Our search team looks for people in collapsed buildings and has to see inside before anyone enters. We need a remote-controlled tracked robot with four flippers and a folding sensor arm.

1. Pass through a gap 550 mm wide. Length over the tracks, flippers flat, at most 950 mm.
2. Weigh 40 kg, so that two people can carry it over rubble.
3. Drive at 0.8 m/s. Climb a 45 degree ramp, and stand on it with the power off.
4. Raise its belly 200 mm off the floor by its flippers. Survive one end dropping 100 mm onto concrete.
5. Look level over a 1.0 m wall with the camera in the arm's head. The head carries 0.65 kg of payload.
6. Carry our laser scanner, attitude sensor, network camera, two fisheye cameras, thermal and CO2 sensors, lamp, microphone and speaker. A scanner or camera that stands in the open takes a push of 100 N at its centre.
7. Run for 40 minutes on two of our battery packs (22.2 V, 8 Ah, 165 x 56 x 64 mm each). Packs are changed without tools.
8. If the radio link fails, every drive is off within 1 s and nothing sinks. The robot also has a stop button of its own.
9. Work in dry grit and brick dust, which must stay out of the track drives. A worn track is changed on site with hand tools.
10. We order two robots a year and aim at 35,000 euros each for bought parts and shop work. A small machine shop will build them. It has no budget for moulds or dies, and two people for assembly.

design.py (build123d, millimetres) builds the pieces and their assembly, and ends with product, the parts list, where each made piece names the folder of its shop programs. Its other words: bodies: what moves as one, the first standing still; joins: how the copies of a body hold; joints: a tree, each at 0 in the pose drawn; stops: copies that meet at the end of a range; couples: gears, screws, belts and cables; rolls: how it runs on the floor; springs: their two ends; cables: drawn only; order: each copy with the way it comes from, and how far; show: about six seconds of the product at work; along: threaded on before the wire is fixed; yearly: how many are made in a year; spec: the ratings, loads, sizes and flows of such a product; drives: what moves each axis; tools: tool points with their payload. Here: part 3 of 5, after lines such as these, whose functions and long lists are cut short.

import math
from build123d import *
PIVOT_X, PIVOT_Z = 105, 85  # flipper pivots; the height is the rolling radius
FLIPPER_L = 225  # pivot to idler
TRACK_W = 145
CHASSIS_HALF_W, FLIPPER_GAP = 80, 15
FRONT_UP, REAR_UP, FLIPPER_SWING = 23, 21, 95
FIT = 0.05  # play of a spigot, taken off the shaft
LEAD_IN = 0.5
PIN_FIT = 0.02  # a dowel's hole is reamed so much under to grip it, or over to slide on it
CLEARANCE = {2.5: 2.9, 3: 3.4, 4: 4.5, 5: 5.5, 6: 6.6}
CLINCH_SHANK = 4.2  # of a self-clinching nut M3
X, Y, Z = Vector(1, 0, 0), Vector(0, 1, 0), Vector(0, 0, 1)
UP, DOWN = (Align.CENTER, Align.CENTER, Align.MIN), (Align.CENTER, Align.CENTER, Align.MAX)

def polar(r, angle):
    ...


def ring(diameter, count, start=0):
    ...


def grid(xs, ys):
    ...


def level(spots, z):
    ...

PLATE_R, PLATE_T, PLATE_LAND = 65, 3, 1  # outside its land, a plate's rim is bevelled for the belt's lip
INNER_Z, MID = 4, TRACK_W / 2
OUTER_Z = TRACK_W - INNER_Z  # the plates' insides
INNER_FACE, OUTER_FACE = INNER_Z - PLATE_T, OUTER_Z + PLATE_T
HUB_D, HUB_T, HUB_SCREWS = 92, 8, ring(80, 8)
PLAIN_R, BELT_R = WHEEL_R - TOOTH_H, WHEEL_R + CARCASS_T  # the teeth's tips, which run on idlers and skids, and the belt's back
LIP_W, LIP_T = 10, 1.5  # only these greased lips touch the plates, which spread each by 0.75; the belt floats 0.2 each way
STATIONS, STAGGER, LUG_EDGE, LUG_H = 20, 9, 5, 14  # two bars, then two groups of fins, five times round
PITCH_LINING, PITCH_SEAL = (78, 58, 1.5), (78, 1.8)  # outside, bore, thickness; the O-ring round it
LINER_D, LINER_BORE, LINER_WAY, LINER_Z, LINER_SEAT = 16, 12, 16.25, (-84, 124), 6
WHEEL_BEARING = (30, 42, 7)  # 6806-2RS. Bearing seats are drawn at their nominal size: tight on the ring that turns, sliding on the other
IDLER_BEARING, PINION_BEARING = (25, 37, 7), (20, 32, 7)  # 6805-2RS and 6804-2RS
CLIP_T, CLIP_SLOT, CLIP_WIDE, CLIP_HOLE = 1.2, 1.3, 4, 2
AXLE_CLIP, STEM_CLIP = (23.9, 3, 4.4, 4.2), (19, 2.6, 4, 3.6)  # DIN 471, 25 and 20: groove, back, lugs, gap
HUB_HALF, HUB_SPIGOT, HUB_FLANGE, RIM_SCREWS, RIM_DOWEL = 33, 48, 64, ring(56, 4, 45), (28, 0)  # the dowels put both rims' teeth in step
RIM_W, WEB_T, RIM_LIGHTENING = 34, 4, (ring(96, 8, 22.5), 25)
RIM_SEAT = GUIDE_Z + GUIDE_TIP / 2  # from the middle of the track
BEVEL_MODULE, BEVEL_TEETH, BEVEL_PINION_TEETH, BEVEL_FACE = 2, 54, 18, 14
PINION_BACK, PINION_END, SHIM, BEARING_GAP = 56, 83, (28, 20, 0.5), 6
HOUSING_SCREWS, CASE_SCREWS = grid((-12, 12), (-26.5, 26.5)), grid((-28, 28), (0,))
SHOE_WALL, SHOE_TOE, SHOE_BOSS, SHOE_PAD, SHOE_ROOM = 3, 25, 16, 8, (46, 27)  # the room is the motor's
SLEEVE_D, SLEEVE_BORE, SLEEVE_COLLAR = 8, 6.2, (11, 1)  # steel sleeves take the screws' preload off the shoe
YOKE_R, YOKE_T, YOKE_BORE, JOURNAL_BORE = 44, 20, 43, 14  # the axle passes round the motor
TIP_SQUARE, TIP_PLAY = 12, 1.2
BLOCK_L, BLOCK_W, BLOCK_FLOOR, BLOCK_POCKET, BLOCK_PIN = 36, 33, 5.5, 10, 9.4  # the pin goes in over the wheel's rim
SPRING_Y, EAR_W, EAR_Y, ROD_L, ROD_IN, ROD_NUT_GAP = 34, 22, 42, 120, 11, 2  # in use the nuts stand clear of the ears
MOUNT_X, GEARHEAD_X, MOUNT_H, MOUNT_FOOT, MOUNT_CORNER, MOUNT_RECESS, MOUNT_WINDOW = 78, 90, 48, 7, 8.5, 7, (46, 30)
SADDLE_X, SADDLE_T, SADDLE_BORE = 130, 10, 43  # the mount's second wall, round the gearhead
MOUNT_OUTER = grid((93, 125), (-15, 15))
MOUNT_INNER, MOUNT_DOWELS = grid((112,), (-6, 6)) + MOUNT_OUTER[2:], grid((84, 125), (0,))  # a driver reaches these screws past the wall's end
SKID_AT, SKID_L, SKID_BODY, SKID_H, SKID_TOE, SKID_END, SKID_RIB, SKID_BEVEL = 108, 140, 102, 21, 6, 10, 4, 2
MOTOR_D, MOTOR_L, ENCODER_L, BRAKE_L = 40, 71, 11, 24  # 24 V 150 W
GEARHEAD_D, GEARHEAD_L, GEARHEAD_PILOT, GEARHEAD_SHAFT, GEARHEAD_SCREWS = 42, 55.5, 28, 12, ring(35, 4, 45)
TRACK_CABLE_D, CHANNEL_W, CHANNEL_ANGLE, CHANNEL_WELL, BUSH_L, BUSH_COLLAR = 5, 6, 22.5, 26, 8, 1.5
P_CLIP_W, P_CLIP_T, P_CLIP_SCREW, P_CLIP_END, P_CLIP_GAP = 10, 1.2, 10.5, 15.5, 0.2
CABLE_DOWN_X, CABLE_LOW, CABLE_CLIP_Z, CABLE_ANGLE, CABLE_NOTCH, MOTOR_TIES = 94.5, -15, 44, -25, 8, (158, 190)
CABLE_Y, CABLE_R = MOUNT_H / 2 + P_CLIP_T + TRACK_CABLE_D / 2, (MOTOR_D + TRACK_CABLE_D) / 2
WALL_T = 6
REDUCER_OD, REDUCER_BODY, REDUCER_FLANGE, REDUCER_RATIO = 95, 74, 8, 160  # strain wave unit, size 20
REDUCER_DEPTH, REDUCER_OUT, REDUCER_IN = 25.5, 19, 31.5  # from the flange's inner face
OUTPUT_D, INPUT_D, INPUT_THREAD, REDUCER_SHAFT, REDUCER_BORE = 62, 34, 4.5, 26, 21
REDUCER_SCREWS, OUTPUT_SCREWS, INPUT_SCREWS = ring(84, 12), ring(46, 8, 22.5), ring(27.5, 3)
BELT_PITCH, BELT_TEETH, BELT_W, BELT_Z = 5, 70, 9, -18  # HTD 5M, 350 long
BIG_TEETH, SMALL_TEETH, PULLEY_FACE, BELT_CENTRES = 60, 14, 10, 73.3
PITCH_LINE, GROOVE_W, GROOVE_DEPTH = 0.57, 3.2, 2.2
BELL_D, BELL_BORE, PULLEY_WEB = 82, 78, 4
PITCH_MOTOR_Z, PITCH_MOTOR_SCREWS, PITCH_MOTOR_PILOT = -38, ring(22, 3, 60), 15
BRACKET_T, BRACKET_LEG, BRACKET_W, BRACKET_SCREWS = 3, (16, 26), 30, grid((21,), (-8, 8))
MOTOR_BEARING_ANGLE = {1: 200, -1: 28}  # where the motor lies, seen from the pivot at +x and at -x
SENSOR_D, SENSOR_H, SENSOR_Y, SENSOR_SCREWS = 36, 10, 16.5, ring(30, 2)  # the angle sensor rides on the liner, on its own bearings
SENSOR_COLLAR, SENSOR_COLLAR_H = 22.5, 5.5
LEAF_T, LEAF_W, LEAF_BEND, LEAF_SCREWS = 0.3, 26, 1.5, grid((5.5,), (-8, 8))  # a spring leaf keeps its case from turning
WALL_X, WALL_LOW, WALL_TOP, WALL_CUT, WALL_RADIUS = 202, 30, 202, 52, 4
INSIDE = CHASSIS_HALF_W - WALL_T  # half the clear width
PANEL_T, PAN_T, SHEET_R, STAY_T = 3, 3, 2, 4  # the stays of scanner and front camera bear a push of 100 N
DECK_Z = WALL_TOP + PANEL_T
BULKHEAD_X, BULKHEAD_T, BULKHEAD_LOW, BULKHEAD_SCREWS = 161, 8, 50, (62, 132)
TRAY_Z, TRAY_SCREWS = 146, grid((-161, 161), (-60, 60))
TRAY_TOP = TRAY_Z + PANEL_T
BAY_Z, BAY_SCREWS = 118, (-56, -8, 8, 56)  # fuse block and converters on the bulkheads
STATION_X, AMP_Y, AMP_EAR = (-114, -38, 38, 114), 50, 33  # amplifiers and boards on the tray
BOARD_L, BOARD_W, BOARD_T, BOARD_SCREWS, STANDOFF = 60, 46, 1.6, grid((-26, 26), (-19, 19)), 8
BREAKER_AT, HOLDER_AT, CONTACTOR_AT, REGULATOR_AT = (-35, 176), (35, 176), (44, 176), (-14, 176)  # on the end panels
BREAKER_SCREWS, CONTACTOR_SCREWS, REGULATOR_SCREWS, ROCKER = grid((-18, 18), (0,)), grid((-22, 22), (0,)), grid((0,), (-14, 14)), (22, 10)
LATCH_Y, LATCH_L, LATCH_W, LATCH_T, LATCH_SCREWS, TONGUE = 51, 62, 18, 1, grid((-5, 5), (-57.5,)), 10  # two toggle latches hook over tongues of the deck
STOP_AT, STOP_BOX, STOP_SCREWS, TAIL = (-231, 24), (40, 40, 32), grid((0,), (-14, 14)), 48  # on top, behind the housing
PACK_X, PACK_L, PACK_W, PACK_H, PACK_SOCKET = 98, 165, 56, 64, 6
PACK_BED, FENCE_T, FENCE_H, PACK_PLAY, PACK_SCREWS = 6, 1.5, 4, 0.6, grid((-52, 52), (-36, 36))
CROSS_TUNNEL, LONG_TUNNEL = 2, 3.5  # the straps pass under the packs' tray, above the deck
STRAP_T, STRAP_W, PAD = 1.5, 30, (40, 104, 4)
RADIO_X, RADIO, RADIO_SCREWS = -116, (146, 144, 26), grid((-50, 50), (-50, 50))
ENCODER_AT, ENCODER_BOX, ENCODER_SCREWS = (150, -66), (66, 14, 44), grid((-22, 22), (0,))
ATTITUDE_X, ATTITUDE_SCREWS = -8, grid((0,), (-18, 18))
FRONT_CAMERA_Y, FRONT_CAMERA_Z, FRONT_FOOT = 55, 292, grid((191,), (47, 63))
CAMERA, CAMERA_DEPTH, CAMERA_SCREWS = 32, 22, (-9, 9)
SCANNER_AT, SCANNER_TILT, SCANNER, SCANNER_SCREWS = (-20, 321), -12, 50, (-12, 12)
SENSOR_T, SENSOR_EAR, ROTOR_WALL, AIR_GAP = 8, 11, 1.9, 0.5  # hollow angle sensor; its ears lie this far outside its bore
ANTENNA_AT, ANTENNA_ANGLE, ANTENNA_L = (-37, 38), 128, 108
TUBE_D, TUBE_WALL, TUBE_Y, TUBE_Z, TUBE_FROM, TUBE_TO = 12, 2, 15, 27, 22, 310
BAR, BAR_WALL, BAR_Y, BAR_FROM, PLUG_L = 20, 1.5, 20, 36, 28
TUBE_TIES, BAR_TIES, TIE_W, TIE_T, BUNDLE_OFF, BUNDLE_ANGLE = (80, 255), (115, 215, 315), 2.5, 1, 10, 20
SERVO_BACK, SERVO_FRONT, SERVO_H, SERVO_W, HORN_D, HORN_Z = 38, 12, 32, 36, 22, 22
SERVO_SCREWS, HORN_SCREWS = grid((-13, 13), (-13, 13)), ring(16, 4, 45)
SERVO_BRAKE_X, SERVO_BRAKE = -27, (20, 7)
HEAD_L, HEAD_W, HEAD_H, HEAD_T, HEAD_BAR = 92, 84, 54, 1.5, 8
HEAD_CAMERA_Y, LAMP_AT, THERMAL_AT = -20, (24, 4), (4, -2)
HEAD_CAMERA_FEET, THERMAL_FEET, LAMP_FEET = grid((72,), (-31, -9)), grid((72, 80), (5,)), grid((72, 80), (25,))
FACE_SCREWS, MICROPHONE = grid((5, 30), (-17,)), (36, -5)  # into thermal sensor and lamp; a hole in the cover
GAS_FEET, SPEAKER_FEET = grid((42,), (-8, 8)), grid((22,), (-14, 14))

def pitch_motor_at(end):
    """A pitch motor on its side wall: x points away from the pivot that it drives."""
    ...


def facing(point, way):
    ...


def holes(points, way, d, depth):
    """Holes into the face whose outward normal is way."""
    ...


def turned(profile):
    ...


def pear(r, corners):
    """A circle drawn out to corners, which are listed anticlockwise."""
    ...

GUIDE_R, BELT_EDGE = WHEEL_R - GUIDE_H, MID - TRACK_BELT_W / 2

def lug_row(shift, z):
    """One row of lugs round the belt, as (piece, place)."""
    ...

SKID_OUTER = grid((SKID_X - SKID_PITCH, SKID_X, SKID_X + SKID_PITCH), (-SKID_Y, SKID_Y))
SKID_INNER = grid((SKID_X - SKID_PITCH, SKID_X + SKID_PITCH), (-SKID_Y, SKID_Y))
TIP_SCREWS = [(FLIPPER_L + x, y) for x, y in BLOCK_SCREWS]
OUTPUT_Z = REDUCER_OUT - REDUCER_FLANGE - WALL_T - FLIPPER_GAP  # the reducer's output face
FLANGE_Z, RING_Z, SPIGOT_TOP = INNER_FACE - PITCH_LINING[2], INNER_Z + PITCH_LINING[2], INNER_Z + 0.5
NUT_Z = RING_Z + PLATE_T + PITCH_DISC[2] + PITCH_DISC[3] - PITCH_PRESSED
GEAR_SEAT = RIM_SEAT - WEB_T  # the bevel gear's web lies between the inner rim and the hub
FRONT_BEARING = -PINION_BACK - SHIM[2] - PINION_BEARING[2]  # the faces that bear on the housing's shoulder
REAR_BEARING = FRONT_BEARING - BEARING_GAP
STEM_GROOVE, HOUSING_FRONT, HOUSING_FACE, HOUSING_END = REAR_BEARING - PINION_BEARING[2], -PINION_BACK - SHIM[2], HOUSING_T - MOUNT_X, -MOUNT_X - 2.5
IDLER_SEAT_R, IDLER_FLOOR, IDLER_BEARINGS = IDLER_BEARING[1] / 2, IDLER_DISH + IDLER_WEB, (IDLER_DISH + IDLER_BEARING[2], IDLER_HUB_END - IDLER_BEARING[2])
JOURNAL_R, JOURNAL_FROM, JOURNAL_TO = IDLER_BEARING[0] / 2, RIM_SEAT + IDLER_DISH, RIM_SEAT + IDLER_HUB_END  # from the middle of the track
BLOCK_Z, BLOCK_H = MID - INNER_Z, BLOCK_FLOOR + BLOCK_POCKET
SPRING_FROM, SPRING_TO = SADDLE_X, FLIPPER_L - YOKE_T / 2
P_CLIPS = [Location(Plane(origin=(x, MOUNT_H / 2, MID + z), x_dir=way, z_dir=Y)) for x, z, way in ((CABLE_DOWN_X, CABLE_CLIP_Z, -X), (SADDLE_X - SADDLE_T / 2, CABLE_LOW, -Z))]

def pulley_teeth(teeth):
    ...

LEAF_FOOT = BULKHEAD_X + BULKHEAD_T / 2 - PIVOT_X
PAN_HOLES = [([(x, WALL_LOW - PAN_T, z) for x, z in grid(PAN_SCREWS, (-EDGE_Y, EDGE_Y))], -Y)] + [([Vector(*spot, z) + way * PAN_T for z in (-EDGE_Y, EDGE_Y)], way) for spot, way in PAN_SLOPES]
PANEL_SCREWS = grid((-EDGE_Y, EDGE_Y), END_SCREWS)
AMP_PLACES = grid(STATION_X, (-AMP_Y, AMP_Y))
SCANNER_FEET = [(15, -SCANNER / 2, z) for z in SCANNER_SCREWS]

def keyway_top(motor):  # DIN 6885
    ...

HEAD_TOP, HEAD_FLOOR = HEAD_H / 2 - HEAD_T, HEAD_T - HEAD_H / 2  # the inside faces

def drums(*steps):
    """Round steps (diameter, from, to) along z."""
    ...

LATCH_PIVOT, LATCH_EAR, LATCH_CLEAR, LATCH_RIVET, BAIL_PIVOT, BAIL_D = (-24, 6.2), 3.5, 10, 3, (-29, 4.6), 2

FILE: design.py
def make_latch_lever():  # with its rivet and its bail
    (y, z), (bail_y, bail_z), side, half = LATCH_PIVOT, BAIL_PIVOT, (LATCH_W - BAIL_D) / 2, LATCH_CLEAR / 2 + LATCH_T
    top, tail = z + LATCH_EAR + LATCH_T, LATCH_SCREWS[0][1] + 5
    with BuildPart() as lever:
        with BuildSketch(Plane.YZ):
            Polygon((y + LATCH_EAR, top), (tail, top), (tail, top - 2 * LATCH_T), (bail_y - BAIL_D, 2), (y + LATCH_EAR, 2), align=None)
        extrude(amount=half, both=True)
        with Locations((0, y, top - LATCH_T)):
            Box(LATCH_CLEAR, 2 * LATCH_L, top, align=DOWN, mode=Mode.SUBTRACT)
        with Locations(Location((0, y, z), (0, 90, 0))):
            Cylinder(LATCH_RIVET / 2, 2 * half + LATCH_T)
        with BuildLine(Plane.XY.offset(bail_z)) as bail:
            FilletPolyline((1 - half, bail_y), (-side, bail_y), (-side, BAIL_D / 2), (side, BAIL_D / 2), (side, bail_y), (half - 1, bail_y), radius=0.75 * BAIL_D)
        with BuildSketch(Plane(origin=(1 - half, bail_y, bail_z), z_dir=-X)):
            Circle(BAIL_D / 2)
        sweep(path=bail.line)
    return lever.part


def plain_ring(outside, bore, height):
    with BuildPart() as piece:
        Cylinder(outside / 2, height, align=UP)
        Hole(bore / 2)
    return piece.part


def make_shoe_sleeve():
    with BuildPart() as sleeve:
        drums((SLEEVE_D, 0, SHOE_PAD), (SLEEVE_COLLAR[0], SHOE_PAD - SLEEVE_COLLAR[1], SHOE_PAD))
        Hole(SLEEVE_BORE / 2)
    return sleeve.part


def make_cable_bush():  # in the liner's mouth it grips the cable, so that this twists in the liner only
    bore, grip = TRACK_CABLE_D / 2 + 0.1, LINER_BORE / 2 + 0.1
    with BuildPart() as bush:
        turned([(bore, -BUSH_L), (grip, -BUSH_L, LEAD_IN), (grip, 0), (LINER_D / 2, 0), (LINER_D / 2, BUSH_COLLAR), (bore, BUSH_COLLAR, 1)])
    return bush.part


def make_gap_filler():
    return plain_ring(SADDLE_BORE - FIT, GEARHEAD_D + FIT, SADDLE_T)


def make_standoff():
    with BuildPart() as standoff:
        with BuildSketch():
            RegularPolygon(5.5 / 2, 6, major_radius=False)
        extrude(amount=STANDOFF)
        drums((3, -4, 0))
        holes([(0, 0, STANDOFF)], Z, 3, 6)
    return standoff.part


def make_clinch_nut():
    with BuildPart() as nut:
        drums((CLINCH_SHANK, -0.9, 0), (6.3, 0, 1.5))
        Hole(1.5)
    return nut.part


def cable_tie(inside, head):
    with BuildPart() as tie:
        with BuildSketch():
            add(inside)
            offset(amount=TIE_T)
            add(inside, mode=Mode.SUBTRACT)
        extrude(amount=TIE_W / 2, both=True)
        with Locations(head):
            Box(5, 3.6, 4.7, align=(Align.CENTER, Align.MIN, Align.CENTER))
    return tie.part


def make_tube_tie():  # round an arm tube, and the bundle that lies on its +x side
    with BuildSketch() as inside:
        with Locations((4, 0)):
            SlotCenterToCenter(8, TUBE_D)
    return cable_tie(inside.sketch, (4, TUBE_D / 2))


def make_forearm_tie():
    with BuildSketch() as inside:
        with Locations((2.2, 0)):
            Rectangle(BAR + 4.4, BAR)
    return cable_tie(inside.sketch, (BAR / 2, BAR / 2))


def make_motor_tie():  # round a track motor, and the cable that lies on its +x side
    reach = CABLE_R + TRACK_CABLE_D / 2
    return cable_tie(pear(MOTOR_D / 2, [(reach, -1.2), (reach, 1.2)]), Location((-MOTOR_D / 2, 0), 90))


def make_insert():
    with BuildPart() as insert:
        turned([(1.5, -4), (2, -4), (2, 0), (1.5, 0)])
    return insert.part


def make_inner_ring(size):
    bore, outside, width = size
    top = bore / 2 + 0.16 * (outside - bore)
    with BuildPart() as race:
        turned([(bore / 2, 0, 0.3), (top, 0), (top, width), (bore / 2, width, 0.3)])
    return race.part


def make_outer_ring(size):  # with the balls and seals
    bore, outside, width = size
    low = bore / 2 + 0.16 * (outside - bore) + 0.05
    with BuildPart() as race:
        turned([(low, 0.3), (outside / 2 - 0.14 * (outside - bore), 0.3), (outside / 2 - 0.14 * (outside - bore), 0), (outside / 2, 0, 0.3), (outside / 2, width, 0.3),
                (outside / 2 - 0.14 * (outside - bore), width), (outside / 2 - 0.14 * (outside - bore), width - 0.3), (low, width - 0.3)])
    return race.part


def bevel_teeth(teeth, mate):
    """Straight bevel teeth, the first on +x. The pitch cone's apex is the origin, and the wheel lies below it."""
    cone, distance = math.atan2(teeth, mate), BEVEL_MODULE * math.hypot(teeth, mate) / 2
    pitch = distance * math.tan(cone)  # of the spur wheel on the back cone
    base = pitch * math.cos(math.radians(20))
    involute = lambda r: math.tan(a := math.acos(min(base / r, 1))) - a

    def point(rise, side):
        half = (pitch + rise) * ((math.pi * BEVEL_MODULE - 0.4) / 4 / pitch + involute(pitch) - involute(pitch + rise))
        return Vector(distance * math.sin(cone) + rise * math.cos(cone), side * half, rise * math.sin(cone) - distance * math.cos(cone))

    rises = [BEVEL_MODULE * f for f in (-1.5, -0.5, 0, 0.5, 0.95)]
    ends = []
    for f in (1, 1 - BEVEL_FACE / distance):
        left, right = ([point(rise, side) * f for rise in rises] for side in (-1, 1))
        ends.append(Wire([Edge.make_spline(left), Edge.make_line(left[-1], right[-1]), Edge.make_spline(right[::-1]), Edge.make_line(right[0], left[0])]))
    tooth = Solid.make_loft(ends, ruled=True)
    heel = point(-1.25 * BEVEL_MODULE, 0)
    toe = heel * (1 - BEVEL_FACE / distance)
    return [tooth.rotate(Axis.Z, k * 360 / teeth) for k in range(teeth)], (heel.X, heel.Z), (toe.X, toe.Z)

def make_bevel_gear():
    teeth, heel, toe = bevel_teeth(BEVEL_TEETH, BEVEL_PINION_TEETH)
    with BuildPart() as gear:
        turned([(HUB_SPIGOT / 2, -RIM_SEAT), (heel[0] + 1, -RIM_SEAT), (heel[0] + 1, heel[1] - 0.4), (toe[0] - 1, toe[1] + 0.4), (toe[0] - 3, -GEAR_SEAT), (HUB_SPIGOT / 2, -GEAR_SEAT)])
        add(teeth)
        holes(level(RIM_SCREWS, -GEAR_SEAT), Z, CLEARANCE[4], WEB_T)
        holes([(*RIM_DOWEL, -GEAR_SEAT)], Z, 4 + PIN_FIT, WEB_T)
    return gear.part


def make_bevel_pinion():  # in one with its stem
    teeth, heel, toe = bevel_teeth(BEVEL_PINION_TEETH, BEVEL_TEETH)
    bore, stem, groove = (GEARHEAD_SHAFT + FIT) / 2, PINION_BEARING[0] / 2, STEM_CLIP[0] / 2
    with BuildPart() as gear:
        turned([(bore, -PINION_END, LEAD_IN), (stem, -PINION_END, LEAD_IN), (stem, STEM_GROOVE - CLIP_SLOT), (groove, STEM_GROOVE - CLIP_SLOT), (groove, STEM_GROOVE), (stem, STEM_GROOVE),
                (stem, -PINION_BACK), (heel[0] + 0.28, -PINION_BACK), (heel[0] + 0.28, heel[1] - 1), (toe[0] - 0.28, toe[1] + 1), (bore, toe[1] + 1)])
        add(teeth)
        with Locations((0, 3.9, -PINION_END)):  # DIN 6885 keyway 4 x 4
            Box(4 + FIT, 7.8, PINION_END, align=UP, mode=Mode.SUBTRACT)
    return gear.part


CARRIER_R, CARRIER_Z = 12, (-20, -15)  # the planet carrier, behind the gearhead's own bearings


def make_track_gearhead():
    (low, high), bore, room, pilot = CARRIER_Z, GEARHEAD_SHAFT / 2 + 0.1, CARRIER_R + 0.1, (GEARHEAD_PILOT - FIT) / 2
    with BuildPart() as head:
        turned([(bore, high), (room, high), (room, low), (0, low), (0, -GEARHEAD_L), (GEARHEAD_D / 2, -GEARHEAD_L, LEAD_IN), (GEARHEAD_D / 2, 0, LEAD_IN), (pilot, 0), (pilot, 2), (bore, 2)])
        holes(level(GEARHEAD_SCREWS, 0), Z, 4, 10)
    return head.part


def make_track_motor_shaft():
    low, high = CARRIER_Z[0] + 0.1, CARRIER_Z[1] - 0.1
    with BuildPart() as shaft:
        turned([(0, low), (CARRIER_R, low), (CARRIER_R, high), (GEARHEAD_SHAFT / 2, high), (GEARHEAD_SHAFT / 2, 29, LEAD_IN), (0, 29)])
        with Locations((0, 3.75, 9)):  # its key
            Box(4, 7.5, 18, align=UP)
    return shaft.part


def make_track_motor():
    with BuildPart() as motor:
        turned([(0, -GEARHEAD_L), (0, -GEARHEAD_L - MOTOR_L), (MOTOR_D / 2, -GEARHEAD_L - MOTOR_L, 1), (MOTOR_D / 2, -GEARHEAD_L)])
    return motor.part


def motor_brake(top):
    with BuildPart() as brake:
        turned([(0, top), (0, top - BRAKE_L), (MOTOR_D / 2 - 1, top - BRAKE_L, 1), (MOTOR_D / 2 - 1, top)])
    return brake.part


def encoder(top, socket, size):
    with BuildPart() as cap:
        turned([(0, top), (0, top - ENCODER_L), (16, top - ENCODER_L, 1), (16, top)])
        with Locations(socket):  # for the leads of motor, brake and encoder
            Box(*size)
    return cap.part


TRACK_END = -GEARHEAD_L - MOTOR_L - BRAKE_L - ENCODER_L


def make_track_brake():
    return motor_brake(-GEARHEAD_L - MOTOR_L)


TRACK_SOCKET = (7, 9)  # across and long


def make_track_encoder():  # its socket looks back along the motor, at the cable
    (across, length), top = TRACK_SOCKET, TRACK_END + ENCODER_L
    blank = encoder(top, (0, CABLE_R - across / 2, TRACK_END + length / 2), (across, across, length))
    with BuildPart() as cap:
        add(blank)
        with Locations((0, CABLE_R, TRACK_END)):
            Cylinder(across / 2, length, align=UP)
    return cap.part


def make_pitch_motor():
    with BuildPart() as motor:
        turned([(3.1, -20), (0, -20), (0, -MOTOR_L), (MOTOR_D / 2, -MOTOR_L), (MOTOR_D / 2, 0, LEAD_IN), ((PITCH_MOTOR_PILOT - FIT) / 2, 0), ((PITCH_MOTOR_PILOT - FIT) / 2, 2), (3.1, 2)])
        holes(level(PITCH_MOTOR_SCREWS, 0), Z, 3, 6)
    return motor.part


def make_pitch_brake():
    return motor_brake(-MOTOR_L)


def make_pitch_encoder():
    return encoder(-MOTOR_L - BRAKE_L, (0, 16, -MOTOR_L - BRAKE_L - ENCODER_L / 2), (12, 6, 8))


def make_pitch_motor_shaft():
    with BuildPart() as shaft:
        turned([(0, -19.8), (3, -19.8), (3, 25, 0.3), (0, 25)])
        with Locations((3, 0, 4)):  # flat for the set screw
            Box(1, 6, 22, align=UP, mode=Mode.SUBTRACT)
    return shaft.part


PULLEY_SET_SCREW = -PULLEY_FACE / 2 - 4.5


def make_motor_pulley():
    half = PULLEY_FACE / 2 + 0.2
    with BuildPart() as pulley:
        extrude(pulley_teeth(SMALL_TEETH), amount=half, both=True)
        drums((26, half, half + 1), (26, -half - 1, -half), (15, -half - 7.5, -half - 1))
        Hole(3)
        holes([(7.5, 0, PULLEY_SET_SCREW)], X, 3, 7.5)
    return pulley.part


BIG_R, SMALL_R = (teeth * BELT_PITCH / (2 * math.pi) for teeth in (BIG_TEETH, SMALL_TEETH))
BELT_SLANT = math.asin((BIG_R - SMALL_R) / BELT_CENTRES)


def along_belt(s):
    """The place s along the toothed belt's pitch line, clockwise from behind the big pulley; y points out."""
    if s > BELT_PITCH * BELT_TEETH / 2:
        mirrored = along_belt(BELT_PITCH * BELT_TEETH - s)
        return Location((mirrored.position.X, -mirrored.position.Y), 180 - mirrored.orientation.Z)
    wrap, run = BIG_R * (math.pi / 2 + BELT_SLANT), BELT_CENTRES * math.cos(BELT_SLANT)
    if s < wrap + run:
        return Rot(0, 0, 90 - math.degrees(min(s, wrap) / BIG_R)) * Location((max(s - wrap, 0), BIG_R))
    return Location((BELT_CENTRES, 0), -math.degrees(BELT_SLANT + (s - wrap - run) / SMALL_R)) * Location((0, SMALL_R))


def belt_loop(offset):
    big, small = (polar(r + offset, 90 - math.degrees(BELT_SLANT)) for r in (BIG_R, SMALL_R))
    with BuildLine() as loop:
        ThreePointArc(big, (-BIG_R - offset, 0), (big[0], -big[1]))
        ThreePointArc((BELT_CENTRES + small[0], small[1]), (BELT_CENTRES + SMALL_R + offset, 0), (BELT_CENTRES + small[0], -small[1]))
        for side in (-1, 1):
            Line((big[0], side * big[1]), (BELT_CENTRES + small[0], side * small[1]))
    return Face(loop.wire())


def make_timing_belt():
    with BuildPart() as belt:
        with BuildSketch():
            add(belt_loop(1.1))
            add(belt_loop(-PITCH_LINE), mode=Mode.SUBTRACT)
            with Locations(*[along_belt(k * BELT_PITCH) * Location((0, -PITCH_LINE - 0.6)) for k in range(BELT_TEETH)]):
                Circle(1.35)
        extrude(amount=BELT_W / 2, both=True)
    return belt.part


def make_reducer_housing():
    with BuildPart() as case:
        drums((REDUCER_BODY, -REDUCER_DEPTH, REDUCER_OUT - 1))
        chamfer(case.edges().filter_by(GeomType.CIRCLE), 0.8)
        drums((REDUCER_OD, 0, REDUCER_FLANGE))
        holes(level(REDUCER_SCREWS, REDUCER_FLANGE), Z, 3.5, REDUCER_FLANGE)
        holes([(0, 0, REDUCER_OUT)], Z, OUTPUT_D + 0.2, REDUCER_OUT - 2)  # the output turns in here, on its crossed rollers
        Hole(REDUCER_SHAFT / 2 + 0.1)
    return case.part


def make_reducer_output():
    with BuildPart() as disc:
        turned([(REDUCER_SHAFT / 2 + 0.1, 2.1), (OUTPUT_D / 2, 2.1, LEAD_IN), (OUTPUT_D / 2, REDUCER_OUT, 0.3), (REDUCER_SHAFT / 2 + 0.1, REDUCER_OUT)])
        holes(level(OUTPUT_SCREWS, REDUCER_OUT), Z, 4, 6)
    return disc.part


def make_reducer_input():
    with BuildPart() as shaft:
        turned([(REDUCER_BORE / 2, -REDUCER_IN), (INPUT_D / 2, -REDUCER_IN, 0.3), (INPUT_D / 2, -REDUCER_DEPTH - 0.2), (REDUCER_SHAFT / 2, -REDUCER_DEPTH - 0.2),
                (REDUCER_SHAFT / 2, REDUCER_OUT + 1, LEAD_IN), (REDUCER_BORE / 2, REDUCER_OUT + 1)])
        holes(level(ring(27.5, 6), -REDUCER_IN), -Z, 3, INPUT_THREAD)
    return shaft.part


def make_pivot_sensor():
    with BuildPart() as case:
        turned([(LINER_D / 2 + 2.05, 0), (SENSOR_D / 2, 0), (SENSOR_D / 2, SENSOR_H, LEAD_IN), (LINER_D / 2 + 2.05, SENSOR_H)])
        with Locations((0, SENSOR_D / 2 + 1, SENSOR_H / 2)):  # socket
            Box(8, 4, 5)
        holes(level(SENSOR_SCREWS, 0), -Z, 3, 6)
    return case.part


SENSOR_SET_SCREW = -(SENSOR_COLLAR_H + LEAF_T) / 2


def make_pivot_sensor_rotor():
    bore, sleeve = (LINER_D + FIT) / 2, LINER_D / 2 + 2
    with BuildPart() as rotor:
        turned([(bore, -SENSOR_COLLAR_H), (SENSOR_COLLAR / 2, -SENSOR_COLLAR_H), (SENSOR_COLLAR / 2, -0.1), (sleeve, -0.1), (sleeve, SENSOR_H), (bore, SENSOR_H, 1)])
        holes([(0, -SENSOR_COLLAR / 2, SENSOR_SET_SCREW)], -Y, 3, SENSOR_COLLAR / 2)
    return rotor.part


def make_angle_sensor(bore):
    with BuildPart() as case:
        drums((bore + 14, 0, SENSOR_T))
        with BuildSketch():
            SlotCenterToCenter(bore + 2 * SENSOR_EAR, 7)
        extrude(amount=2)
        with Locations((0, bore / 2 + 7, SENSOR_T / 2)):  # socket
            Box(8, 4, 5)
        Hole(bore / 2 + ROTOR_WALL + AIR_GAP)
        holes(level(ring(bore + 2 * SENSOR_EAR, 2), 2), Z, CLEARANCE[3], 2)
    return case.part


def make_sensor_rotor(bore):
    with BuildPart() as rotor:
        turned([(bore / 2, 0, 0.3), (bore / 2 + ROTOR_WALL, 0), (bore / 2 + ROTOR_WALL, SENSOR_T + 1.5), (bore / 2, SENSOR_T + 1.5, 0.3)])
    return rotor.part


def make_worm_gearbox(motor):
    with BuildPart() as box:
        with BuildSketch():
            with Locations(((motor["front"] - motor["back"]) / 2, 0)):
                RectangleRounded(motor["front"] + motor["back"], motor["wide"], 7)
        extrude(amount=-motor["high"])
        drums((motor["boss"] - FIT, 0, 1))
        holes([(0, 0, 1)], Z, motor["shaft"] + 0.1, 21)
        holes(level(motor["screws"], 0), Z, motor["m"], 8)
    return box.part


def make_worm_motor(motor):
    with BuildPart() as can:
        with BuildSketch(Plane.YZ.offset(-motor["back"])):
            with Locations((0, -motor["high"] / 2)):
                Circle(motor["can"] / 2 - 0.5)
        extrude(amount=-motor["can_l"])
        fillet(can.faces().sort_by(Axis.X)[0].edges(), 2)
    return can.part


def make_worm_shaft(motor):
    with BuildPart() as shaft:
        turned([(0, -19.9), (motor["shaft"] / 2, -19.9), (motor["shaft"] / 2, motor["out"], 0.4), (0, motor["out"])])
        with Locations((0, 0, 4)):  # its key
            Box(keyway_top(motor) - 0.2, motor["key"], motor["out"] - 5, align=(Align.MIN, Align.CENTER, Align.MIN))
    return shaft.part


SERVO_THREADS = [(-SERVO_BACK, y, z) for y, z in SERVO_SCREWS]


def make_servo_case():
    with BuildPart() as case:
        with Locations(((SERVO_FRONT - SERVO_BACK) / 2, 0)):
            Box(SERVO_BACK + SERVO_FRONT, SERVO_H, SERVO_W)
        chamfer(case.edges().filter_by(Axis.Z).group_by(Axis.X)[-1], 5)
        with Locations(facing((SERVO_BRAKE_X, -SERVO_H / 2, 0), -Y)):  # the brake, on the motor's shaft
            Cylinder(SERVO_BRAKE[0] / 2, SERVO_BRAKE[1], align=UP)
        Hole(4.1)
        holes(SERVO_THREADS, -X, 3, 7)
    return case.part


def make_servo_horns():  # the output horn and the idler opposite
    inside = SERVO_W / 2 + 0.2
    with BuildPart() as horns:
        drums((8, -inside, inside), (HORN_D, inside, HORN_Z), (HORN_D, -HORN_Z, -inside))
        holes(level(HORN_SCREWS, HORN_Z), Z, 2.5, 2 * HORN_Z)
    return horns.part


def unit_case(size, threads=(), at=(0, 0), radius=2):
    """A closed unit that stands on z = 0, with M3 threads underneath."""
    with BuildPart() as unit:
        with Locations(at):
            Box(*size, align=UP)
        fillet(unit.edges().filter_by(Axis.Z), radius)
        if threads:
            holes(level(threads, 0), -Z, 3, 7)
    return unit.part


def flanged(body, span, wide, flange=3):
    """A unit on a base plate with an ear at each end, span apart."""
    with BuildPart() as unit:
        with BuildSketch():
            RectangleRounded(span + 8, wide, 2)
        extrude(amount=flange)
        Box(*body, align=UP)
        holes(level(grid((-span / 2, span / 2), (0,)), flange), Z, CLEARANCE[3], flange)
    return unit.part


AMP_H = 20


def make_amplifier():
    blank = flanged((58, 42, AMP_H - 6), 2 * AMP_EAR, 42)
    with BuildPart() as unit:
        add(blank)
        with Locations(*[(x, 0, AMP_H - 6) for x in (-19, 0, 19)]):  # plugs: supply, motor and encoder, command
            Box(15, 9, 6, align=UP)
    return unit.part


def make_fuse_block():
    blank = flanged((102, 34, 16), BAY_SCREWS[-1] - BAY_SCREWS[0], 34)
    with BuildPart() as unit:
        add(blank)
        with Locations((0, 0, 16)):
            with GridLocations(8, 1, 12, 1):
                Box(4, 18, 7, align=UP)
    return unit.part


def make_converter():
    return flanged((38, 32, 18), BAY_SCREWS[1] - BAY_SCREWS[0], 32)


def make_arm_plug():
    return flanged((17, 14, 26), 26, 14)


def make_contactor():
    return unit_case((54, 30, 30), CONTACTOR_SCREWS)


def make_shunt_regulator():
    return unit_case((28, 40, 16), REGULATOR_SCREWS)


def make_fuse_holder():
    blank = unit_case((54, 24, 18), CONTACTOR_SCREWS)
    with BuildPart() as unit:
        add(blank)
        with Locations((0, 0, 18)):
            with GridLocations(12, 1, 4, 1):
                Box(4, 12, 7, align=UP)
    return unit.part


def make_breaker():
    blank = unit_case((46, 20, 36), BREAKER_SCREWS)
    with BuildPart() as unit:
        add(blank)
        Box(*ROCKER, PANEL_T, align=DOWN)  # flush with the panel, so that rubble doesn't switch it
    return unit.part


def make_stop_box():
    return unit_case(STOP_BOX, STOP_SCREWS, radius=4)


def make_stop_button():
    with BuildPart() as button:
        turned([(0, 0), (11, 0), (11, 4), (7, 4), (7, 13), (15, 13), (15, 22, 4), (0, 22)])
    return button.part


def make_panel_nut(d, across, high):
    with BuildPart() as nut:
        with BuildSketch():
            RegularPolygon(across / 2, 6, major_radius=False)
            Circle(d / 2, mode=Mode.SUBTRACT)
        extrude(amount=high)
    return nut.part


def make_antenna():
    with BuildPart() as antenna:
        drums((6.35, -8, 0), (11, 0, 30))
        with Locations((0, 0, 30)):
            Sphere(6.5)
            with Locations(Rot(ANTENNA_ANGLE - 180, 0, 0)):
                Cone(5.5, 4.5, 38, align=UP)
                Cone(4, 2.2, ANTENNA_L, align=UP)
    return antenna.part


def make_grommet(hole, t):
    r = hole / 2
    with BuildPart() as grommet:
        turned([(r - 2, -1.5, 0.5), (r - 0.3, -1.5), (r + 0.7, -0.3), (r + 0.7, 0), (r, 0), (r, t), (r + 2, t), (r + 2, t + 1.5, 0.5), (r - 2, t + 1.5, 0.5)])
    return grommet.part


def make_battery_pack():
    with BuildPart() as pack:
        Box(PACK_L, PACK_W, PACK_H, align=UP)
        fillet(pack.edges(), 3)
        with Locations((PACK_L / 2, 0, PACK_H - 14)):  # two keyed sockets, side by side
            Box(2 * PACK_SOCKET, 24, 16)
    return pack.part


def strap(length, low, high):
    with BuildPart() as loop:
        with BuildSketch(Plane.XZ):
            with Locations((0, (low + high) / 2)):
                RectangleRounded(length + 2 * STRAP_T, high - low + 2 * STRAP_T, STRAP_T + 0.5)
                Rectangle(length, high - low, mode=Mode.SUBTRACT)
        extrude(amount=STRAP_W / 2, both=True)
    return loop.part


def make_long_strap():
    return strap(PACK_L, LONG_TUNNEL, PACK_BED + PACK_H)


def make_cross_strap():
    return strap(2 * PACK_W, CROSS_TUNNEL, PACK_BED + PACK_H + STRAP_T + PAD[2])


def make_strap_pad():
    return unit_case(PAD, radius=8)


def make_radio():
    return unit_case(RADIO, RADIO_SCREWS, radius=4)


def make_video_encoder():
    return unit_case(ENCODER_BOX, ENCODER_SCREWS, radius=4)


def make_attitude_sensor():
    return unit_case((24, 46, 12), ATTITUDE_SCREWS)


def make_scanner_body():
    with BuildPart() as body:
        with Locations((0, 0, 5)):
            Box(SCANNER, SCANNER, 60)
        fillet(body.edges(), 3)
        holes(SCANNER_FEET, -Y, 3, 7)
    return body.part


def make_scanner_head():
    with BuildPart() as head:
        turned([(0, -25), (0, -52), (18, -52, 3), (21, -25)])
    return head.part


def make_fisheye_camera():
    blank = unit_case((CAMERA, CAMERA, CAMERA_DEPTH), grid(CAMERA_SCREWS, (0,)))
    with BuildPart() as camera:
        add(blank)
        drums((18, CAMERA_DEPTH, CAMERA_DEPTH + 6), (27, CAMERA_DEPTH + 6, CAMERA_DEPTH + 17))
        with Locations((0, 0, CAMERA_DEPTH + 10)):
            Sphere(12, arc_size1=10, align=None)
    return camera.part


def face_thread(screw):
    return HEAD_L - HEAD_T, screw[0], screw[1] - HEAD_FLOOR


def head_unit(size, at, feet, snouts, screw=None):
    """A unit on the head's floor; snouts (y, z, diameter, how far short of the front they end) look out through the front, and a boss takes the screw in it."""
    blank = unit_case(size, feet, at)
    with BuildPart() as unit:
        add(blank)
        for y, z, d, short in [*snouts, (*screw, 7, HEAD_T)] if screw else snouts:
            with BuildSketch(Plane.YZ.offset(at[0])):
                with Locations((y, z - HEAD_FLOOR)):
                    Circle(d / 2)
            extrude(amount=HEAD_L - short - at[0])
        if screw:
            holes([face_thread(screw)], X, 3, 7)
    return unit.part


def make_network_camera():
    return head_unit((38, 34, 38), (66, HEAD_CAMERA_Y), HEAD_CAMERA_FEET, [(HEAD_CAMERA_Y, -4, 16, 1)])


def make_thermal_sensor():
    return head_unit((20, 12, 32), (77, THERMAL_AT[0] + 1), THERMAL_FEET, [(*THERMAL_AT, 9, 1)], FACE_SCREWS[0])


def make_lamp():
    return head_unit((20, 20, 38), (77, LAMP_AT[0] + 1), LAMP_FEET, [(*LAMP_AT, 14, -1)], FACE_SCREWS[1])


def make_speaker():
    return unit_case((26, 36, 14), SPEAKER_FEET, (SPEAKER_FEET[0][0], 0))


def make_gas_sensor():
    foot = GAS_FEET[0][0]
    blank = unit_case((46, 26, 19), GAS_FEET, (foot + 18, 0))
    with BuildPart() as unit:
        add(blank)
        with Locations((foot + 20, 0)):  # it stands on its rear half only
            Box(30, 30, 2, align=(Align.MIN, Align.CENTER, Align.MIN), mode=Mode.SUBTRACT)
    return unit.part


# ---------------------------------------------------------------- layout: every copy's place and body, in the order of assembly
PLACES, BODIES, JOINS, JOINTS, COUPLES, DRIVES, ORDER = {}, {"chassis": []}, [], [], [], [], []


def place(piece, at, body):
    PLACES.setdefault(piece, []).append(at)
    name = f"{piece}-{len(PLACES[piece])}"
    BODIES.setdefault(body, []).append(name)
    return name


def spot(frame, point=(0, 0, 0)):
    return [round(v, 4) for v in (frame * Location(point)).position]


def heading(frame, way):
    return [round(v, 6) + 0.0 for v in (frame * Location(way)).position - frame.position]


def put(steps, names, frame=None, way=None, travel=30):
    names = [names] if isinstance(names, str) else list(names)
    steps.append({"put": names, **({"from": heading(frame, way), "travel": travel} if frame else {})})
    return names[0]


def group(steps, name, inner, frame, way, travel):
    steps.append({"group": name, "steps": inner})
    put(steps, "@" + name, frame, way, travel)


def screws(steps, piece, frame, points, way, body):
    length = float(piece.rpartition("x")[2])
    put(steps, [place(piece, frame * facing(point, way), body) for point in points], frame, way, length + 1)


def hinge(name, on, moves, frame, way=Z, span=None):
    JOINTS.append({"name": name, "type": "hinge", "on": on, "moves": moves, "at": spot(frame), "axis": heading(frame, way), **({"range": list(span)} if span else {})})


def bearing(steps, size, frame, inner_body, outer_body, travel=20):
    """Its face z = 0 goes in first."""
    put(steps, [place(f"Bearing {size} inner ring", frame, inner_body), place(f"Bearing {size} outer ring", frame, outer_body)], frame, Z, travel)


def over(z):
    return Location((0, 0, z), (180, 0, 0))


WORLD = Location()
SIDE = Location(Plane.XZ)  # x forward, y up, z to the right
WALLS = {"right": SIDE * Pos(0, 0, INSIDE), "left": Rot(0, 0, 180) * SIDE * Pos(0, 0, INSIDE)}
CORNERS = {"front right": ("right", 1), "rear right": ("right", -1), "front left": ("left", -1), "rear left": ("left", 1)}
PIVOTS = {name: WALLS[side] * Pos(end * PIVOT_X, PIVOT_Z) for name, (side, end) in CORNERS.items()}
RAISED = {name: FRONT_UP if "front" in name else REAR_UP for name in CORNERS}
FLIPPERS = {name: PIVOTS[name] * Location((0, 0, WALL_T + FLIPPER_GAP), RAISED[name] if end > 0 else 180 - RAISED[name]) for name, (_, end) in CORNERS.items()}
PITCH_MOTORS = {name: WALLS[side] * pitch_motor_at(end) * Pos(0, 0, PITCH_MOTOR_Z) for name, (side, end) in CORNERS.items()}
TRACK_MOTOR_AT = Location(Plane(origin=(GEARHEAD_X, 0, MID), x_dir=Z, z_dir=-X))
PINION_AT = Location(Plane(origin=(0, 0, MID), x_dir=Y, z_dir=-X))
PIVOT_SENSORS = {name: pivot * Pos(0, 0, SENSOR_Y - INSIDE) for name, pivot in PIVOTS.items()}
SPRINGS, STOPS = [], []


def fit_pitch_drive(steps, name):
    """Reducer, pulleys, toothed belt and motor of one flipper, on the inside of its wall."""
    end = CORNERS[name][1]
    flipper, wave, rotor = f"{name} flipper", f"{name} reducer input", f"{name} pitch motor"
    wall, toward = PIVOTS[name], Rot(0, 0, MOTOR_BEARING_ANGLE[end])
    unit, motor = wall * Pos(0, 0, -REDUCER_FLANGE), PITCH_MOTORS[name]
    parts = [place("Reducer housing", unit, "chassis"), place("Reducer output", FLIPPERS[name] * Pos(0, 0, OUTPUT_Z - REDUCER_OUT), flipper), place("Reducer input", unit * toward, wave)]
    put(steps, parts, wall, -Z, 30)
    screws(steps, "Cap screw M3x14", unit, level(REDUCER_SCREWS, 0), -Z, "chassis")
    bell = unit * toward * Pos(0, 0, -REDUCER_IN)
    big = put(steps, place("Reducer pulley", bell, wave), wall, -Z, 40)
    screws(steps, "Cap screw M3x8", bell, level(INPUT_SCREWS, -PULLEY_WEB), -Z, wave)
    inner = []
    put(inner, place("Pitch motor bracket", motor, "chassis"))
    socket_up = Rot(0, 0, -MOTOR_BEARING_ANGLE[end] + 90 * end)
    case, shaft = place("Pitch motor", motor, "chassis"), place("Pitch motor shaft", motor * Rot(0, 0, 8 * 180 / SMALL_TEETH), rotor)
    put(inner, [case, place("Pitch brake", motor, "chassis"), place("Pitch encoder", motor * socket_up, "chassis"), shaft], motor, -Z, 35)
    screws(inner, "Button screw M3x8", motor, level(PITCH_MOTOR_SCREWS, BRACKET_T), Z, "chassis")
    pulley = motor * Location((0, 0, BELT_Z - PITCH_MOTOR_Z), 8 * 180 / SMALL_TEETH)
    small = put(inner, place("Motor pulley", pulley, rotor), motor, Z, 35)
    screws(inner, "Set screw M3x5", pulley, [(7.5, 0, PULLEY_SET_SCREW)], X, rotor)
    group(steps, f"{name} pitch motor", inner, wall, -Z, 60)
    belt = place("Timing belt", wall * toward * Pos(0, 0, BELT_Z), "chassis")
    steps.append({"put": [belt], "in_place": "wound"})
    screws(steps, "Button screw M4x14", motor, level(BRACKET_SCREWS, WALL_T - PITCH_MOTOR_Z), Z, "chassis")
    raised, way = RAISED[name], Z * end  # a positive angle lifts the tip
    hinge(flipper, "chassis", flipper, FLIPPERS[name], way, (-FLIPPER_SWING - raised, FLIPPER_SWING - raised))
    hinge(wave, "chassis", wave, unit, way)
    hinge(rotor, "chassis", rotor, motor, way)
    COUPLES.append({"follows": wave, "drive": flipper, "ratio": -REDUCER_RATIO, "between": [parts[2], parts[1]], "unit": True})
    COUPLES.append({"follows": rotor, "drive": wave, "between": [small, big], "belt": belt})
    DRIVES.append({"joint": flipper, "by": [case, shaft], "rated": 40, "peak": 92, "speed": 60, "brake": True})  # 686:1; the reducer sets the torques, and the amplifier is limited to suit


def fit_pitch_clutch(steps, name):
    """The pivot shaft on its reducer, and the inner plate between the clutch's linings. The nut is set against a torque gauge."""
    frame, body = FLIPPERS[name], f"{name} flipper"
    lower, base, upper = [], [], []

    def line(inner, carrier, z, way):
        JOINS.append([put(inner, place("Pitch lining", frame * Pos(0, 0, z), body), frame, way, 130), carrier, "glue"])
        put(inner, place("Pitch seal", frame * Pos(0, 0, z + PITCH_LINING[2] / 2), body), frame, way, 130)

    line(lower, put(lower, place("Pivot shaft", frame, body)), FLANGE_Z, Z)
    group(steps, f"{name} pivot shaft", lower, frame, Z, 30)
    screws(steps, "Cap screw M4x20", frame, level(OUTPUT_SCREWS, SPIGOT_TOP), Z, body)
    plate = put(base, place("Inner plate", frame * over(INNER_Z), body))
    put(base, [place("Belt skid", frame * Location((SKID_AT, side * PLAIN_R, MID), (side * 90, 0, 0)), body) for side in (-1, 1)], frame, Z, 20)
    screws(base, "Button screw M4x12", frame, level(SKID_INNER, INNER_FACE), -Z, body)
    for x, y in MOUNT_DOWELS:
        JOINS.append([put(base, place("Dowel 4x10", frame * Pos(x, y, INNER_FACE), body), frame, Z, 20), plate, "press"])
    group(steps, f"{name} inner plate", base, frame, Z, 125)
    line(upper, put(upper, place("Pressure ring", frame * Pos(0, 0, RING_Z), body)), INNER_Z, -Z)
    group(steps, f"{name} pressure ring", upper, frame, Z, 125)
    put(steps, place("Pitch disc spring", frame * Pos(0, 0, RING_Z + PLATE_T), body), frame, Z, 125)
    put(steps, place("Slotted nut", frame * Pos(0, 0, NUT_Z), body), frame, Z, 125)


def fit_pinion(steps, name):
    """The bevel pinion in its housing."""
    at, body, rotor, unit, cover = FLIPPERS[name] * PINION_AT, f"{name} flipper", f"{name} track motor", [], []
    put(unit, place("Pinion housing", at, body))
    bearing(unit, 6804, at * Pos(0, 0, FRONT_BEARING), rotor, body)
    bearing(unit, 6804, at * over(REAR_BEARING), rotor, body)
    put(unit, place("Shim ring", at * Pos(0, 0, HOUSING_FRONT), rotor), at, Z, 10)
    pinion = put(unit, place("Bevel pinion", at, rotor), at, Z, 35)
    JOINS.append([put(unit, place("Pinion circlip", at * over(STEM_GROOVE - FIT), rotor), at, -Z, 15), pinion, "snap"])
    case = put(cover, place("Gear case", FLIPPERS[name] * Pos(0, 0, MID), body))
    fit_inserts(cover, case, at, level(CASE_SCREWS, HOUSING_FACE), body)
    group(unit, f"{name} gear case", cover, at, Z, 40)
    screws(unit, "Button screw M3x8", at, level(CASE_SCREWS, -MOUNT_X), -Z, body)
    group(steps, f"{name} bevel pinion", unit, at, Z, 30)
    screws(steps, "Button screw M4x12", at, level(HOUSING_SCREWS, HOUSING_FACE), Z, body)
    return pinion


def fit_idler(steps, name):
    """The sprung idler; its draw rods go through the mount's ears."""
    frame, body, slide = FLIPPERS[name], f"{name} flipper", f"{name} idler axle"
    tip, wheels, centre, rods = [], {}, frame * Pos(FLIPPER_L, 0, MID), (-SPRING_Y, SPRING_Y)
    axle = put(tip, place("Idler axle", centre, slide))
    put(tip, [place("Draw rod", frame * facing((SPRING_TO + ROD_IN, y, MID), X), slide) for y in rods], frame, -X, 15)
    put(tip, place("Nose shoe", centre, slide), frame, X, 60)
    put(tip, [place("Shoe sleeve", centre * facing((YOKE_T / 2, y, 0), X), slide) for y in rods], frame, X, 60)
    screws(tip, "Cap screw M6x16", centre, [(YOKE_T / 2 + SHOE_PAD, y, 0) for y in rods], X, slide)
    for idler, half in ((f"{name} inner idler", centre * over(0)), (f"{name} outer idler", centre)):
        unit, disc, end = [], half * Pos(0, 0, RIM_SEAT), half * over(BLOCK_Z)
        wheels[idler] = put(unit, place("Idler wheel", disc, idler))
        bearing(unit, 6805, disc * over(IDLER_BEARINGS[0]), slide, idler)
        bearing(unit, 6805, disc * Pos(0, 0, IDLER_BEARINGS[1]), slide, idler)
        group(tip, idler, unit, half, Z, 50)
        JOINS.append([put(tip, place("Circlip", half * Pos(0, 0, JOURNAL_TO + FIT), slide), half, Z, 20), axle, "snap"])
        block = put(tip, place("Guide block", end, body), half, Z, 20)
        JOINS.append([put(tip, place("Dowel 4x35", end * facing((-35 / 2, 0, BLOCK_PIN), X), body), end, X, 100), block, "press"])
    springs = [place("Tension spring", frame * facing((SPRING_FROM, y, MID), X), body) for y in rods]
    put(tip, springs, frame, -X, 120)
    group(steps, f"{name} idler", tip, frame, X, 170)
    put(steps, [place("Draw nut", frame * facing((SADDLE_X - SADDLE_T - ROD_NUT_GAP, y, MID), -X), slide) for y in rods], frame, -X, 14)
    SPRINGS.extend({"copy": spring, "from": [body, spot(frame, (SPRING_FROM, y, MID))], "to": [slide, spot(frame, (SPRING_TO, y, MID))]} for spring, y in zip(springs, rods))
    JOINTS.append({"name": slide, "type": "slide", "on": body, "moves": slide, "at": spot(centre), "axis": heading(frame, X), "range": [-TIP_PLAY, TIP_PLAY]})
    STOPS.extend({"joint": slide, "at": end, "between": [axle, block]} for end in (-TIP_PLAY, TIP_PLAY))
    return wheels


def fit_belt(steps, name):
    """It slides on from the side while the draw rods hold the idler back."""
    frame, body, welded = FLIPPERS[name] * (Location() if CORNERS[name][1] > 0 else over(TRACK_W)), f"{name} flipper", []
    belt = put(welded, place("Track belt", frame, body))
    for shift, z, edge, way in ((STAGGER / 2, LUG_EDGE, BELT_EDGE - LIP_T, -Z), (-STAGGER / 2, MID + 1, TRACK_W - BELT_EDGE, Z)):
        lugs, lip = [place(piece, frame * at, body) for piece, at in lug_row(shift, z)], place("Track lip", frame * Pos(0, 0, edge), body)
        put(welded, lugs, frame, way, MID)
        put(welded, lip, frame, way, 10)
        JOINS.extend([piece, belt, "weld"] for piece in (*lugs, lip))
    steps.extend([{"group": f"{name} belt", "steps": welded}, {"put": [f"@{name} belt"], "in_place": "wound"}])
    return belt

def fit_flipper(steps, name):
    frame, body = FLIPPERS[name], f"{name} flipper"
    wheel, rotor = f"{name} track", f"{name} track motor"
    fit_pitch_clutch(steps, name)

    hub, middle = [], frame * Pos(0, 0, MID)
    barrel = put(hub, place("Drive hub", middle, wheel))
    for piece, at, way in (("Dowel 4x16", middle * over(8 - GEAR_SEAT), -Z), ("Dowel 4x10", middle * Pos(0, 0, RIM_SEAT - 6), Z)):
        JOINS.append([put(hub, place(piece, at * Pos(*RIM_DOWEL), wheel), frame, way, 20), barrel, "press"])
    bearing(hub, 6806, middle * over(WHEEL_BEARING[2] - HUB_HALF), body, wheel)
    bearing(hub, 6806, middle * Pos(0, 0, HUB_HALF - WHEEL_BEARING[2]), body, wheel)
    gear = put(hub, place("Bevel gear", middle, wheel), frame, -Z, 30)
    rims = [put(hub, place("Drive rim", middle * over(-RIM_SEAT), wheel), frame, -Z, 30)]
    screws(hub, "Cap screw M4x16", middle, level(RIM_SCREWS, -RIM_SEAT - WEB_T), -Z, wheel)
    group(steps, f"{name} drive wheel", hub, frame, Z, 140)

    drive, motor = [], frame * TRACK_MOTOR_AT
    mount = put(drive, place("Motor mount", frame, body))
    case, output = place("Track gearhead", motor, body), place("Track motor shaft", frame * PINION_AT * Pos(0, 0, -GEARHEAD_X), rotor)
    can, *tail = (place(f"Track {part}", motor * Rot(0, 0, -CABLE_ANGLE), body) for part in ("motor", "brake", "encoder"))
    put(drive, [case, can, *tail, output], frame, X, 80)
    screws(drive, "Cap screw M4x12", motor, level(GEARHEAD_SCREWS, GEARHEAD_X - MOUNT_X - MOUNT_RECESS), Z, body)
    filler = place("Gap filler", frame * facing((SADDLE_X, 0, MID), -X), body)
    drive.append({"put": [filler], "in_place": "poured"})
    JOINS.extend([filler, other, "glue"] for other in (mount, case))
    bevel = fit_pinion(drive, name)
    for clip in P_CLIPS:
        put(drive, place("P-clip", frame * clip, body), frame, Y, 15)
        screws(drive, "Button screw M4x8", frame * clip, [(P_CLIP_SCREW, 0, 2 * P_CLIP_T + P_CLIP_GAP)], Z, body)
    idlers = fit_idler(drive, name)
    group(steps, f"{name} track drive", drive, frame, Z, 160)
    screws(steps, "Button screw M4x10", frame, level(MOUNT_INNER, INNER_FACE), -Z, body)
    rims.append(put(steps, place("Drive rim", middle * Pos(0, 0, RIM_SEAT), wheel), frame, Z, 60))
    screws(steps, "Cap screw M4x12", middle, level(RIM_SCREWS, RIM_SEAT + WEB_T), Z, wheel)
    cap = []
    outer = put(cap, place("Outer hub", frame, body))
    liner = put(cap, place("Cable liner", frame * Pos(0, 0, LINER_Z[0]), body), frame, -Z, 25)
    bush = put(cap, place("Cable bush", frame * Pos(0, 0, LINER_Z[1]), body), frame, Z, 30)
    JOINS.extend([[liner, outer, "glue"], [bush, liner, "press"]])
    group(steps, f"{name} outer hub", cap, frame, Z, 240)
    screws(steps, "Set screw M3x3", PIVOT_SENSORS[name], [(0, -LINER_D / 2 - 3, SENSOR_SET_SCREW)], -Y, body)  # from below, with the sensor set to the flipper's angle
    ties = [place("Motor tie", motor * Location((0, 0, GEARHEAD_X - x), 90 - CABLE_ANGLE), body) for x in MOTOR_TIES]
    steps.append({"put": ties, "in_place": "tied"})
    JOINS.extend([tie, can, "tie"] for tie in ties)

    belt = fit_belt(steps, name)
    screws(steps, "Button screw M4x8", frame, level(TIP_SCREWS, INNER_FACE), -Z, body)  # once the draw nuts are backed off
    put(steps, place("Outer plate", frame * Pos(0, 0, OUTER_Z), body), frame, Z, 20)  # tucked under the belt's lip
    screws(steps, "Button screw M5x10", frame, level(HUB_SCREWS, OUTER_FACE), Z, body)
    screws(steps, "Button screw M4x10", frame, level(MOUNT_OUTER, OUTER_FACE), Z, body)
    screws(steps, "Button screw M4x8", frame, level(TIP_SCREWS, OUTER_FACE), Z, body)
    screws(steps, "Button screw M4x12", frame, level(SKID_OUTER, OUTER_FACE), Z, body)

    forward = Z * (-1 if "right" in name else 1)
    hinge(wheel, body, wheel, middle, forward)
    for idler in idlers:
        hinge(idler, f"{name} idler axle", idler, middle * Pos(FLIPPER_L, 0), forward)
    hinge(rotor, body, rotor, motor, -Z * forward.Z)  # the gearhead's output; the motor inside turns 19 times as fast
    COUPLES.append({"follows": rotor, "drive": wheel, "ratio": BEVEL_TEETH / BEVEL_PINION_TEETH, "between": [bevel, gear]})
    COUPLES.extend({"follows": idler, "drive": wheel, "between": [disc, rim], "belt": belt} for (idler, disc), rim in zip(idlers.items(), rims))
    # 177 mN m x 57 x 0.79 at 6,940 rpm: 113 N at 0.89 m/s. The brake holds 23 N m; 45 degrees ask 5.5 of each track.
    DRIVES.append({"joint": wheel, "by": [case, output], "rated": 7.9, "peak": 16, "speed": 730, "brake": True})


def fit_board(steps, frame, body):
    put(steps, [place("Standoff", frame * Pos(x, y), body) for x, y in BOARD_SCREWS], frame, Z, 10)
    put(steps, place("Controller board", frame * Pos(0, 0, STANDOFF), body), frame, Z, 20)
    screws(steps, "Button screw M3x6", frame, level(BOARD_SCREWS, STANDOFF + BOARD_T), Z, body)


def fit_unit(steps, piece, frame, points, body="chassis", screw="Button screw M3x8", through=PANEL_T):
    """A unit that stands on a sheet and is screwed from behind it."""
    put(steps, place(piece, frame, body), frame, Z, 30)
    screws(steps, screw, frame, level(points, -through), -Z, body)


def fit_grommet(steps, piece, frame, t, body="chassis"):
    """frame lies on the face of the sheet that it is pushed in from."""
    put(steps, place(piece, frame * Pos(0, 0, -t), body), frame, Z, 10)


def fit_inserts(steps, shell, frame, points, body):
    inserts = [place("Insert M3", frame * facing(point, -Z), body) for point in points]
    put(steps, inserts, frame, -Z, 10)
    JOINS.extend([insert, shell, "press"] for insert in inserts)  # knurled, and set with heat


def fit_flanged(steps, piece, frame, span):
    put(steps, place(piece, frame, "chassis"), frame, Z, 20)
    screws(steps, "Button screw M3x6" if piece == "Amplifier" else "Button screw M3x8", frame, level(grid((-span / 2, span / 2), (0,)), 3), Z, "chassis")


ENDS = {"front": Location(Plane.YZ), "rear": Rot(0, 0, 180) * Location(Plane.YZ)}  # x across, y up, z outward
BAY = {end: frame * Pos(0, BAY_Z, BULKHEAD_X + BULKHEAD_T / 2) for end, frame in ENDS.items()}
PANELS = {end: frame * Pos(0, 0, WALL_X) for end, frame in ENDS.items()}
DECK = Pos(0, 0, DECK_Z)


def fit_chassis(steps):
    put(steps, place("Side wall", WALLS["right"], "chassis"))
    left = []
    put(left, place("Side wall", WALLS["left"], "chassis"))
    for name, (side, _) in CORNERS.items():
        fit_pitch_drive(steps if side == "right" else left, name)
    put(steps, [place("Bulkhead", frame * Pos(0, 0, BULKHEAD_X - BULKHEAD_T / 2), "chassis") for frame in ENDS.values()], WORLD, Y, 160)
    bolts = level(grid((-BULKHEAD_X, BULKHEAD_X), BULKHEAD_SCREWS), WALL_T)
    screws(steps, "Button screw M4x14", WALLS["right"], bolts, Z, "chassis")
    group(steps, "left wall", left, WORLD, Y, 170)
    screws(steps, "Button screw M4x14", WALLS["left"], bolts, Z, "chassis")

    for name, sensor in PIVOT_SENSORS.items():
        unit, (x, y) = [], (math.copysign(1, v) for v in spot(PIVOTS[name])[:2])
        leaf = Location(Plane(origin=(x * PIVOT_X, 0, PIVOT_Z), x_dir=X * x, z_dir=Z * x * y))
        put(unit, place("Sensor bracket", leaf, "chassis"))
        put(unit, [place("Pivot sensor", sensor, "chassis"), place("Pivot sensor rotor", sensor, f"{name} flipper")], sensor, Z, 20)
        screws(unit, "Button screw M3x5", sensor, level(SENSOR_SCREWS, -LEAF_T), -Z, "chassis")
        group(steps, f"{name} sensor", unit, leaf, X, 130)
        screws(steps, "Button screw M3x6", leaf, [(LEAF_FOOT + LEAF_T, u, v) for u, v in LEAF_SCREWS], X, "chassis")


def fit_pan(steps):
    put(steps, place("Belly pan", SIDE, "chassis"), WORLD, -Z, 100)
    for points, way in PAN_HOLES:
        screws(steps, "Button screw M3x8", SIDE, points, way, "chassis")


def fit_electrics(steps):
    fit_flanged(steps, "Fuse block", BAY["front"], BAY_SCREWS[-1] - BAY_SCREWS[0])
    for piece, side in (("12 V converter", 1), ("5 V converter", -1)):
        fit_flanged(steps, piece, BAY["rear"] * Pos(side * (BAY_SCREWS[2] + BAY_SCREWS[3]) / 2, 0), BAY_SCREWS[3] - BAY_SCREWS[2])
    put(steps, place("Tray", Pos(0, 0, TRAY_Z), "chassis"), WORLD, Z, 70)
    screws(steps, "Button screw M3x8", WORLD, level(TRAY_SCREWS, TRAY_TOP), Z, "chassis")
    for x, y in AMP_PLACES:
        fit_flanged(steps, "Amplifier", Pos(x, y, TRAY_TOP), 2 * AMP_EAR)
    for x in STATION_X:
        fit_board(steps, Pos(x, 0, TRAY_TOP), "chassis")

    front, rear = [], []
    put(front, place("Front panel", PANELS["front"], "chassis"))
    fit_unit(front, "Contactor", PANELS["front"] * Pos(*CONTACTOR_AT) * over(0), CONTACTOR_SCREWS)
    fit_unit(front, "Shunt regulator", PANELS["front"] * Pos(*REGULATOR_AT) * over(0), REGULATOR_SCREWS)
    put(rear, place("Rear panel", PANELS["rear"], "chassis"))
    fit_unit(rear, "Main breaker", PANELS["rear"] * Pos(*BREAKER_AT) * over(0), BREAKER_SCREWS)
    fit_unit(rear, "Fuse holder", PANELS["rear"] * Pos(*HOLDER_AT) * over(0), CONTACTOR_SCREWS)
    for end, inner in (("front", front), ("rear", rear)):
        group(steps, f"{end} panel", inner, PANELS[end], Z, 50)
        screws(steps, "Button screw M3x8", PANELS[end], level(PANEL_SCREWS, PANEL_T), Z, "chassis")


def camera_at(x, y):
    return Location(Plane(origin=(x, y, 0), x_dir=Z, z_dir=X))


FRONT_CAMERA_FRAME = SIDE * Pos(0, 0, -FRONT_CAMERA_Y)
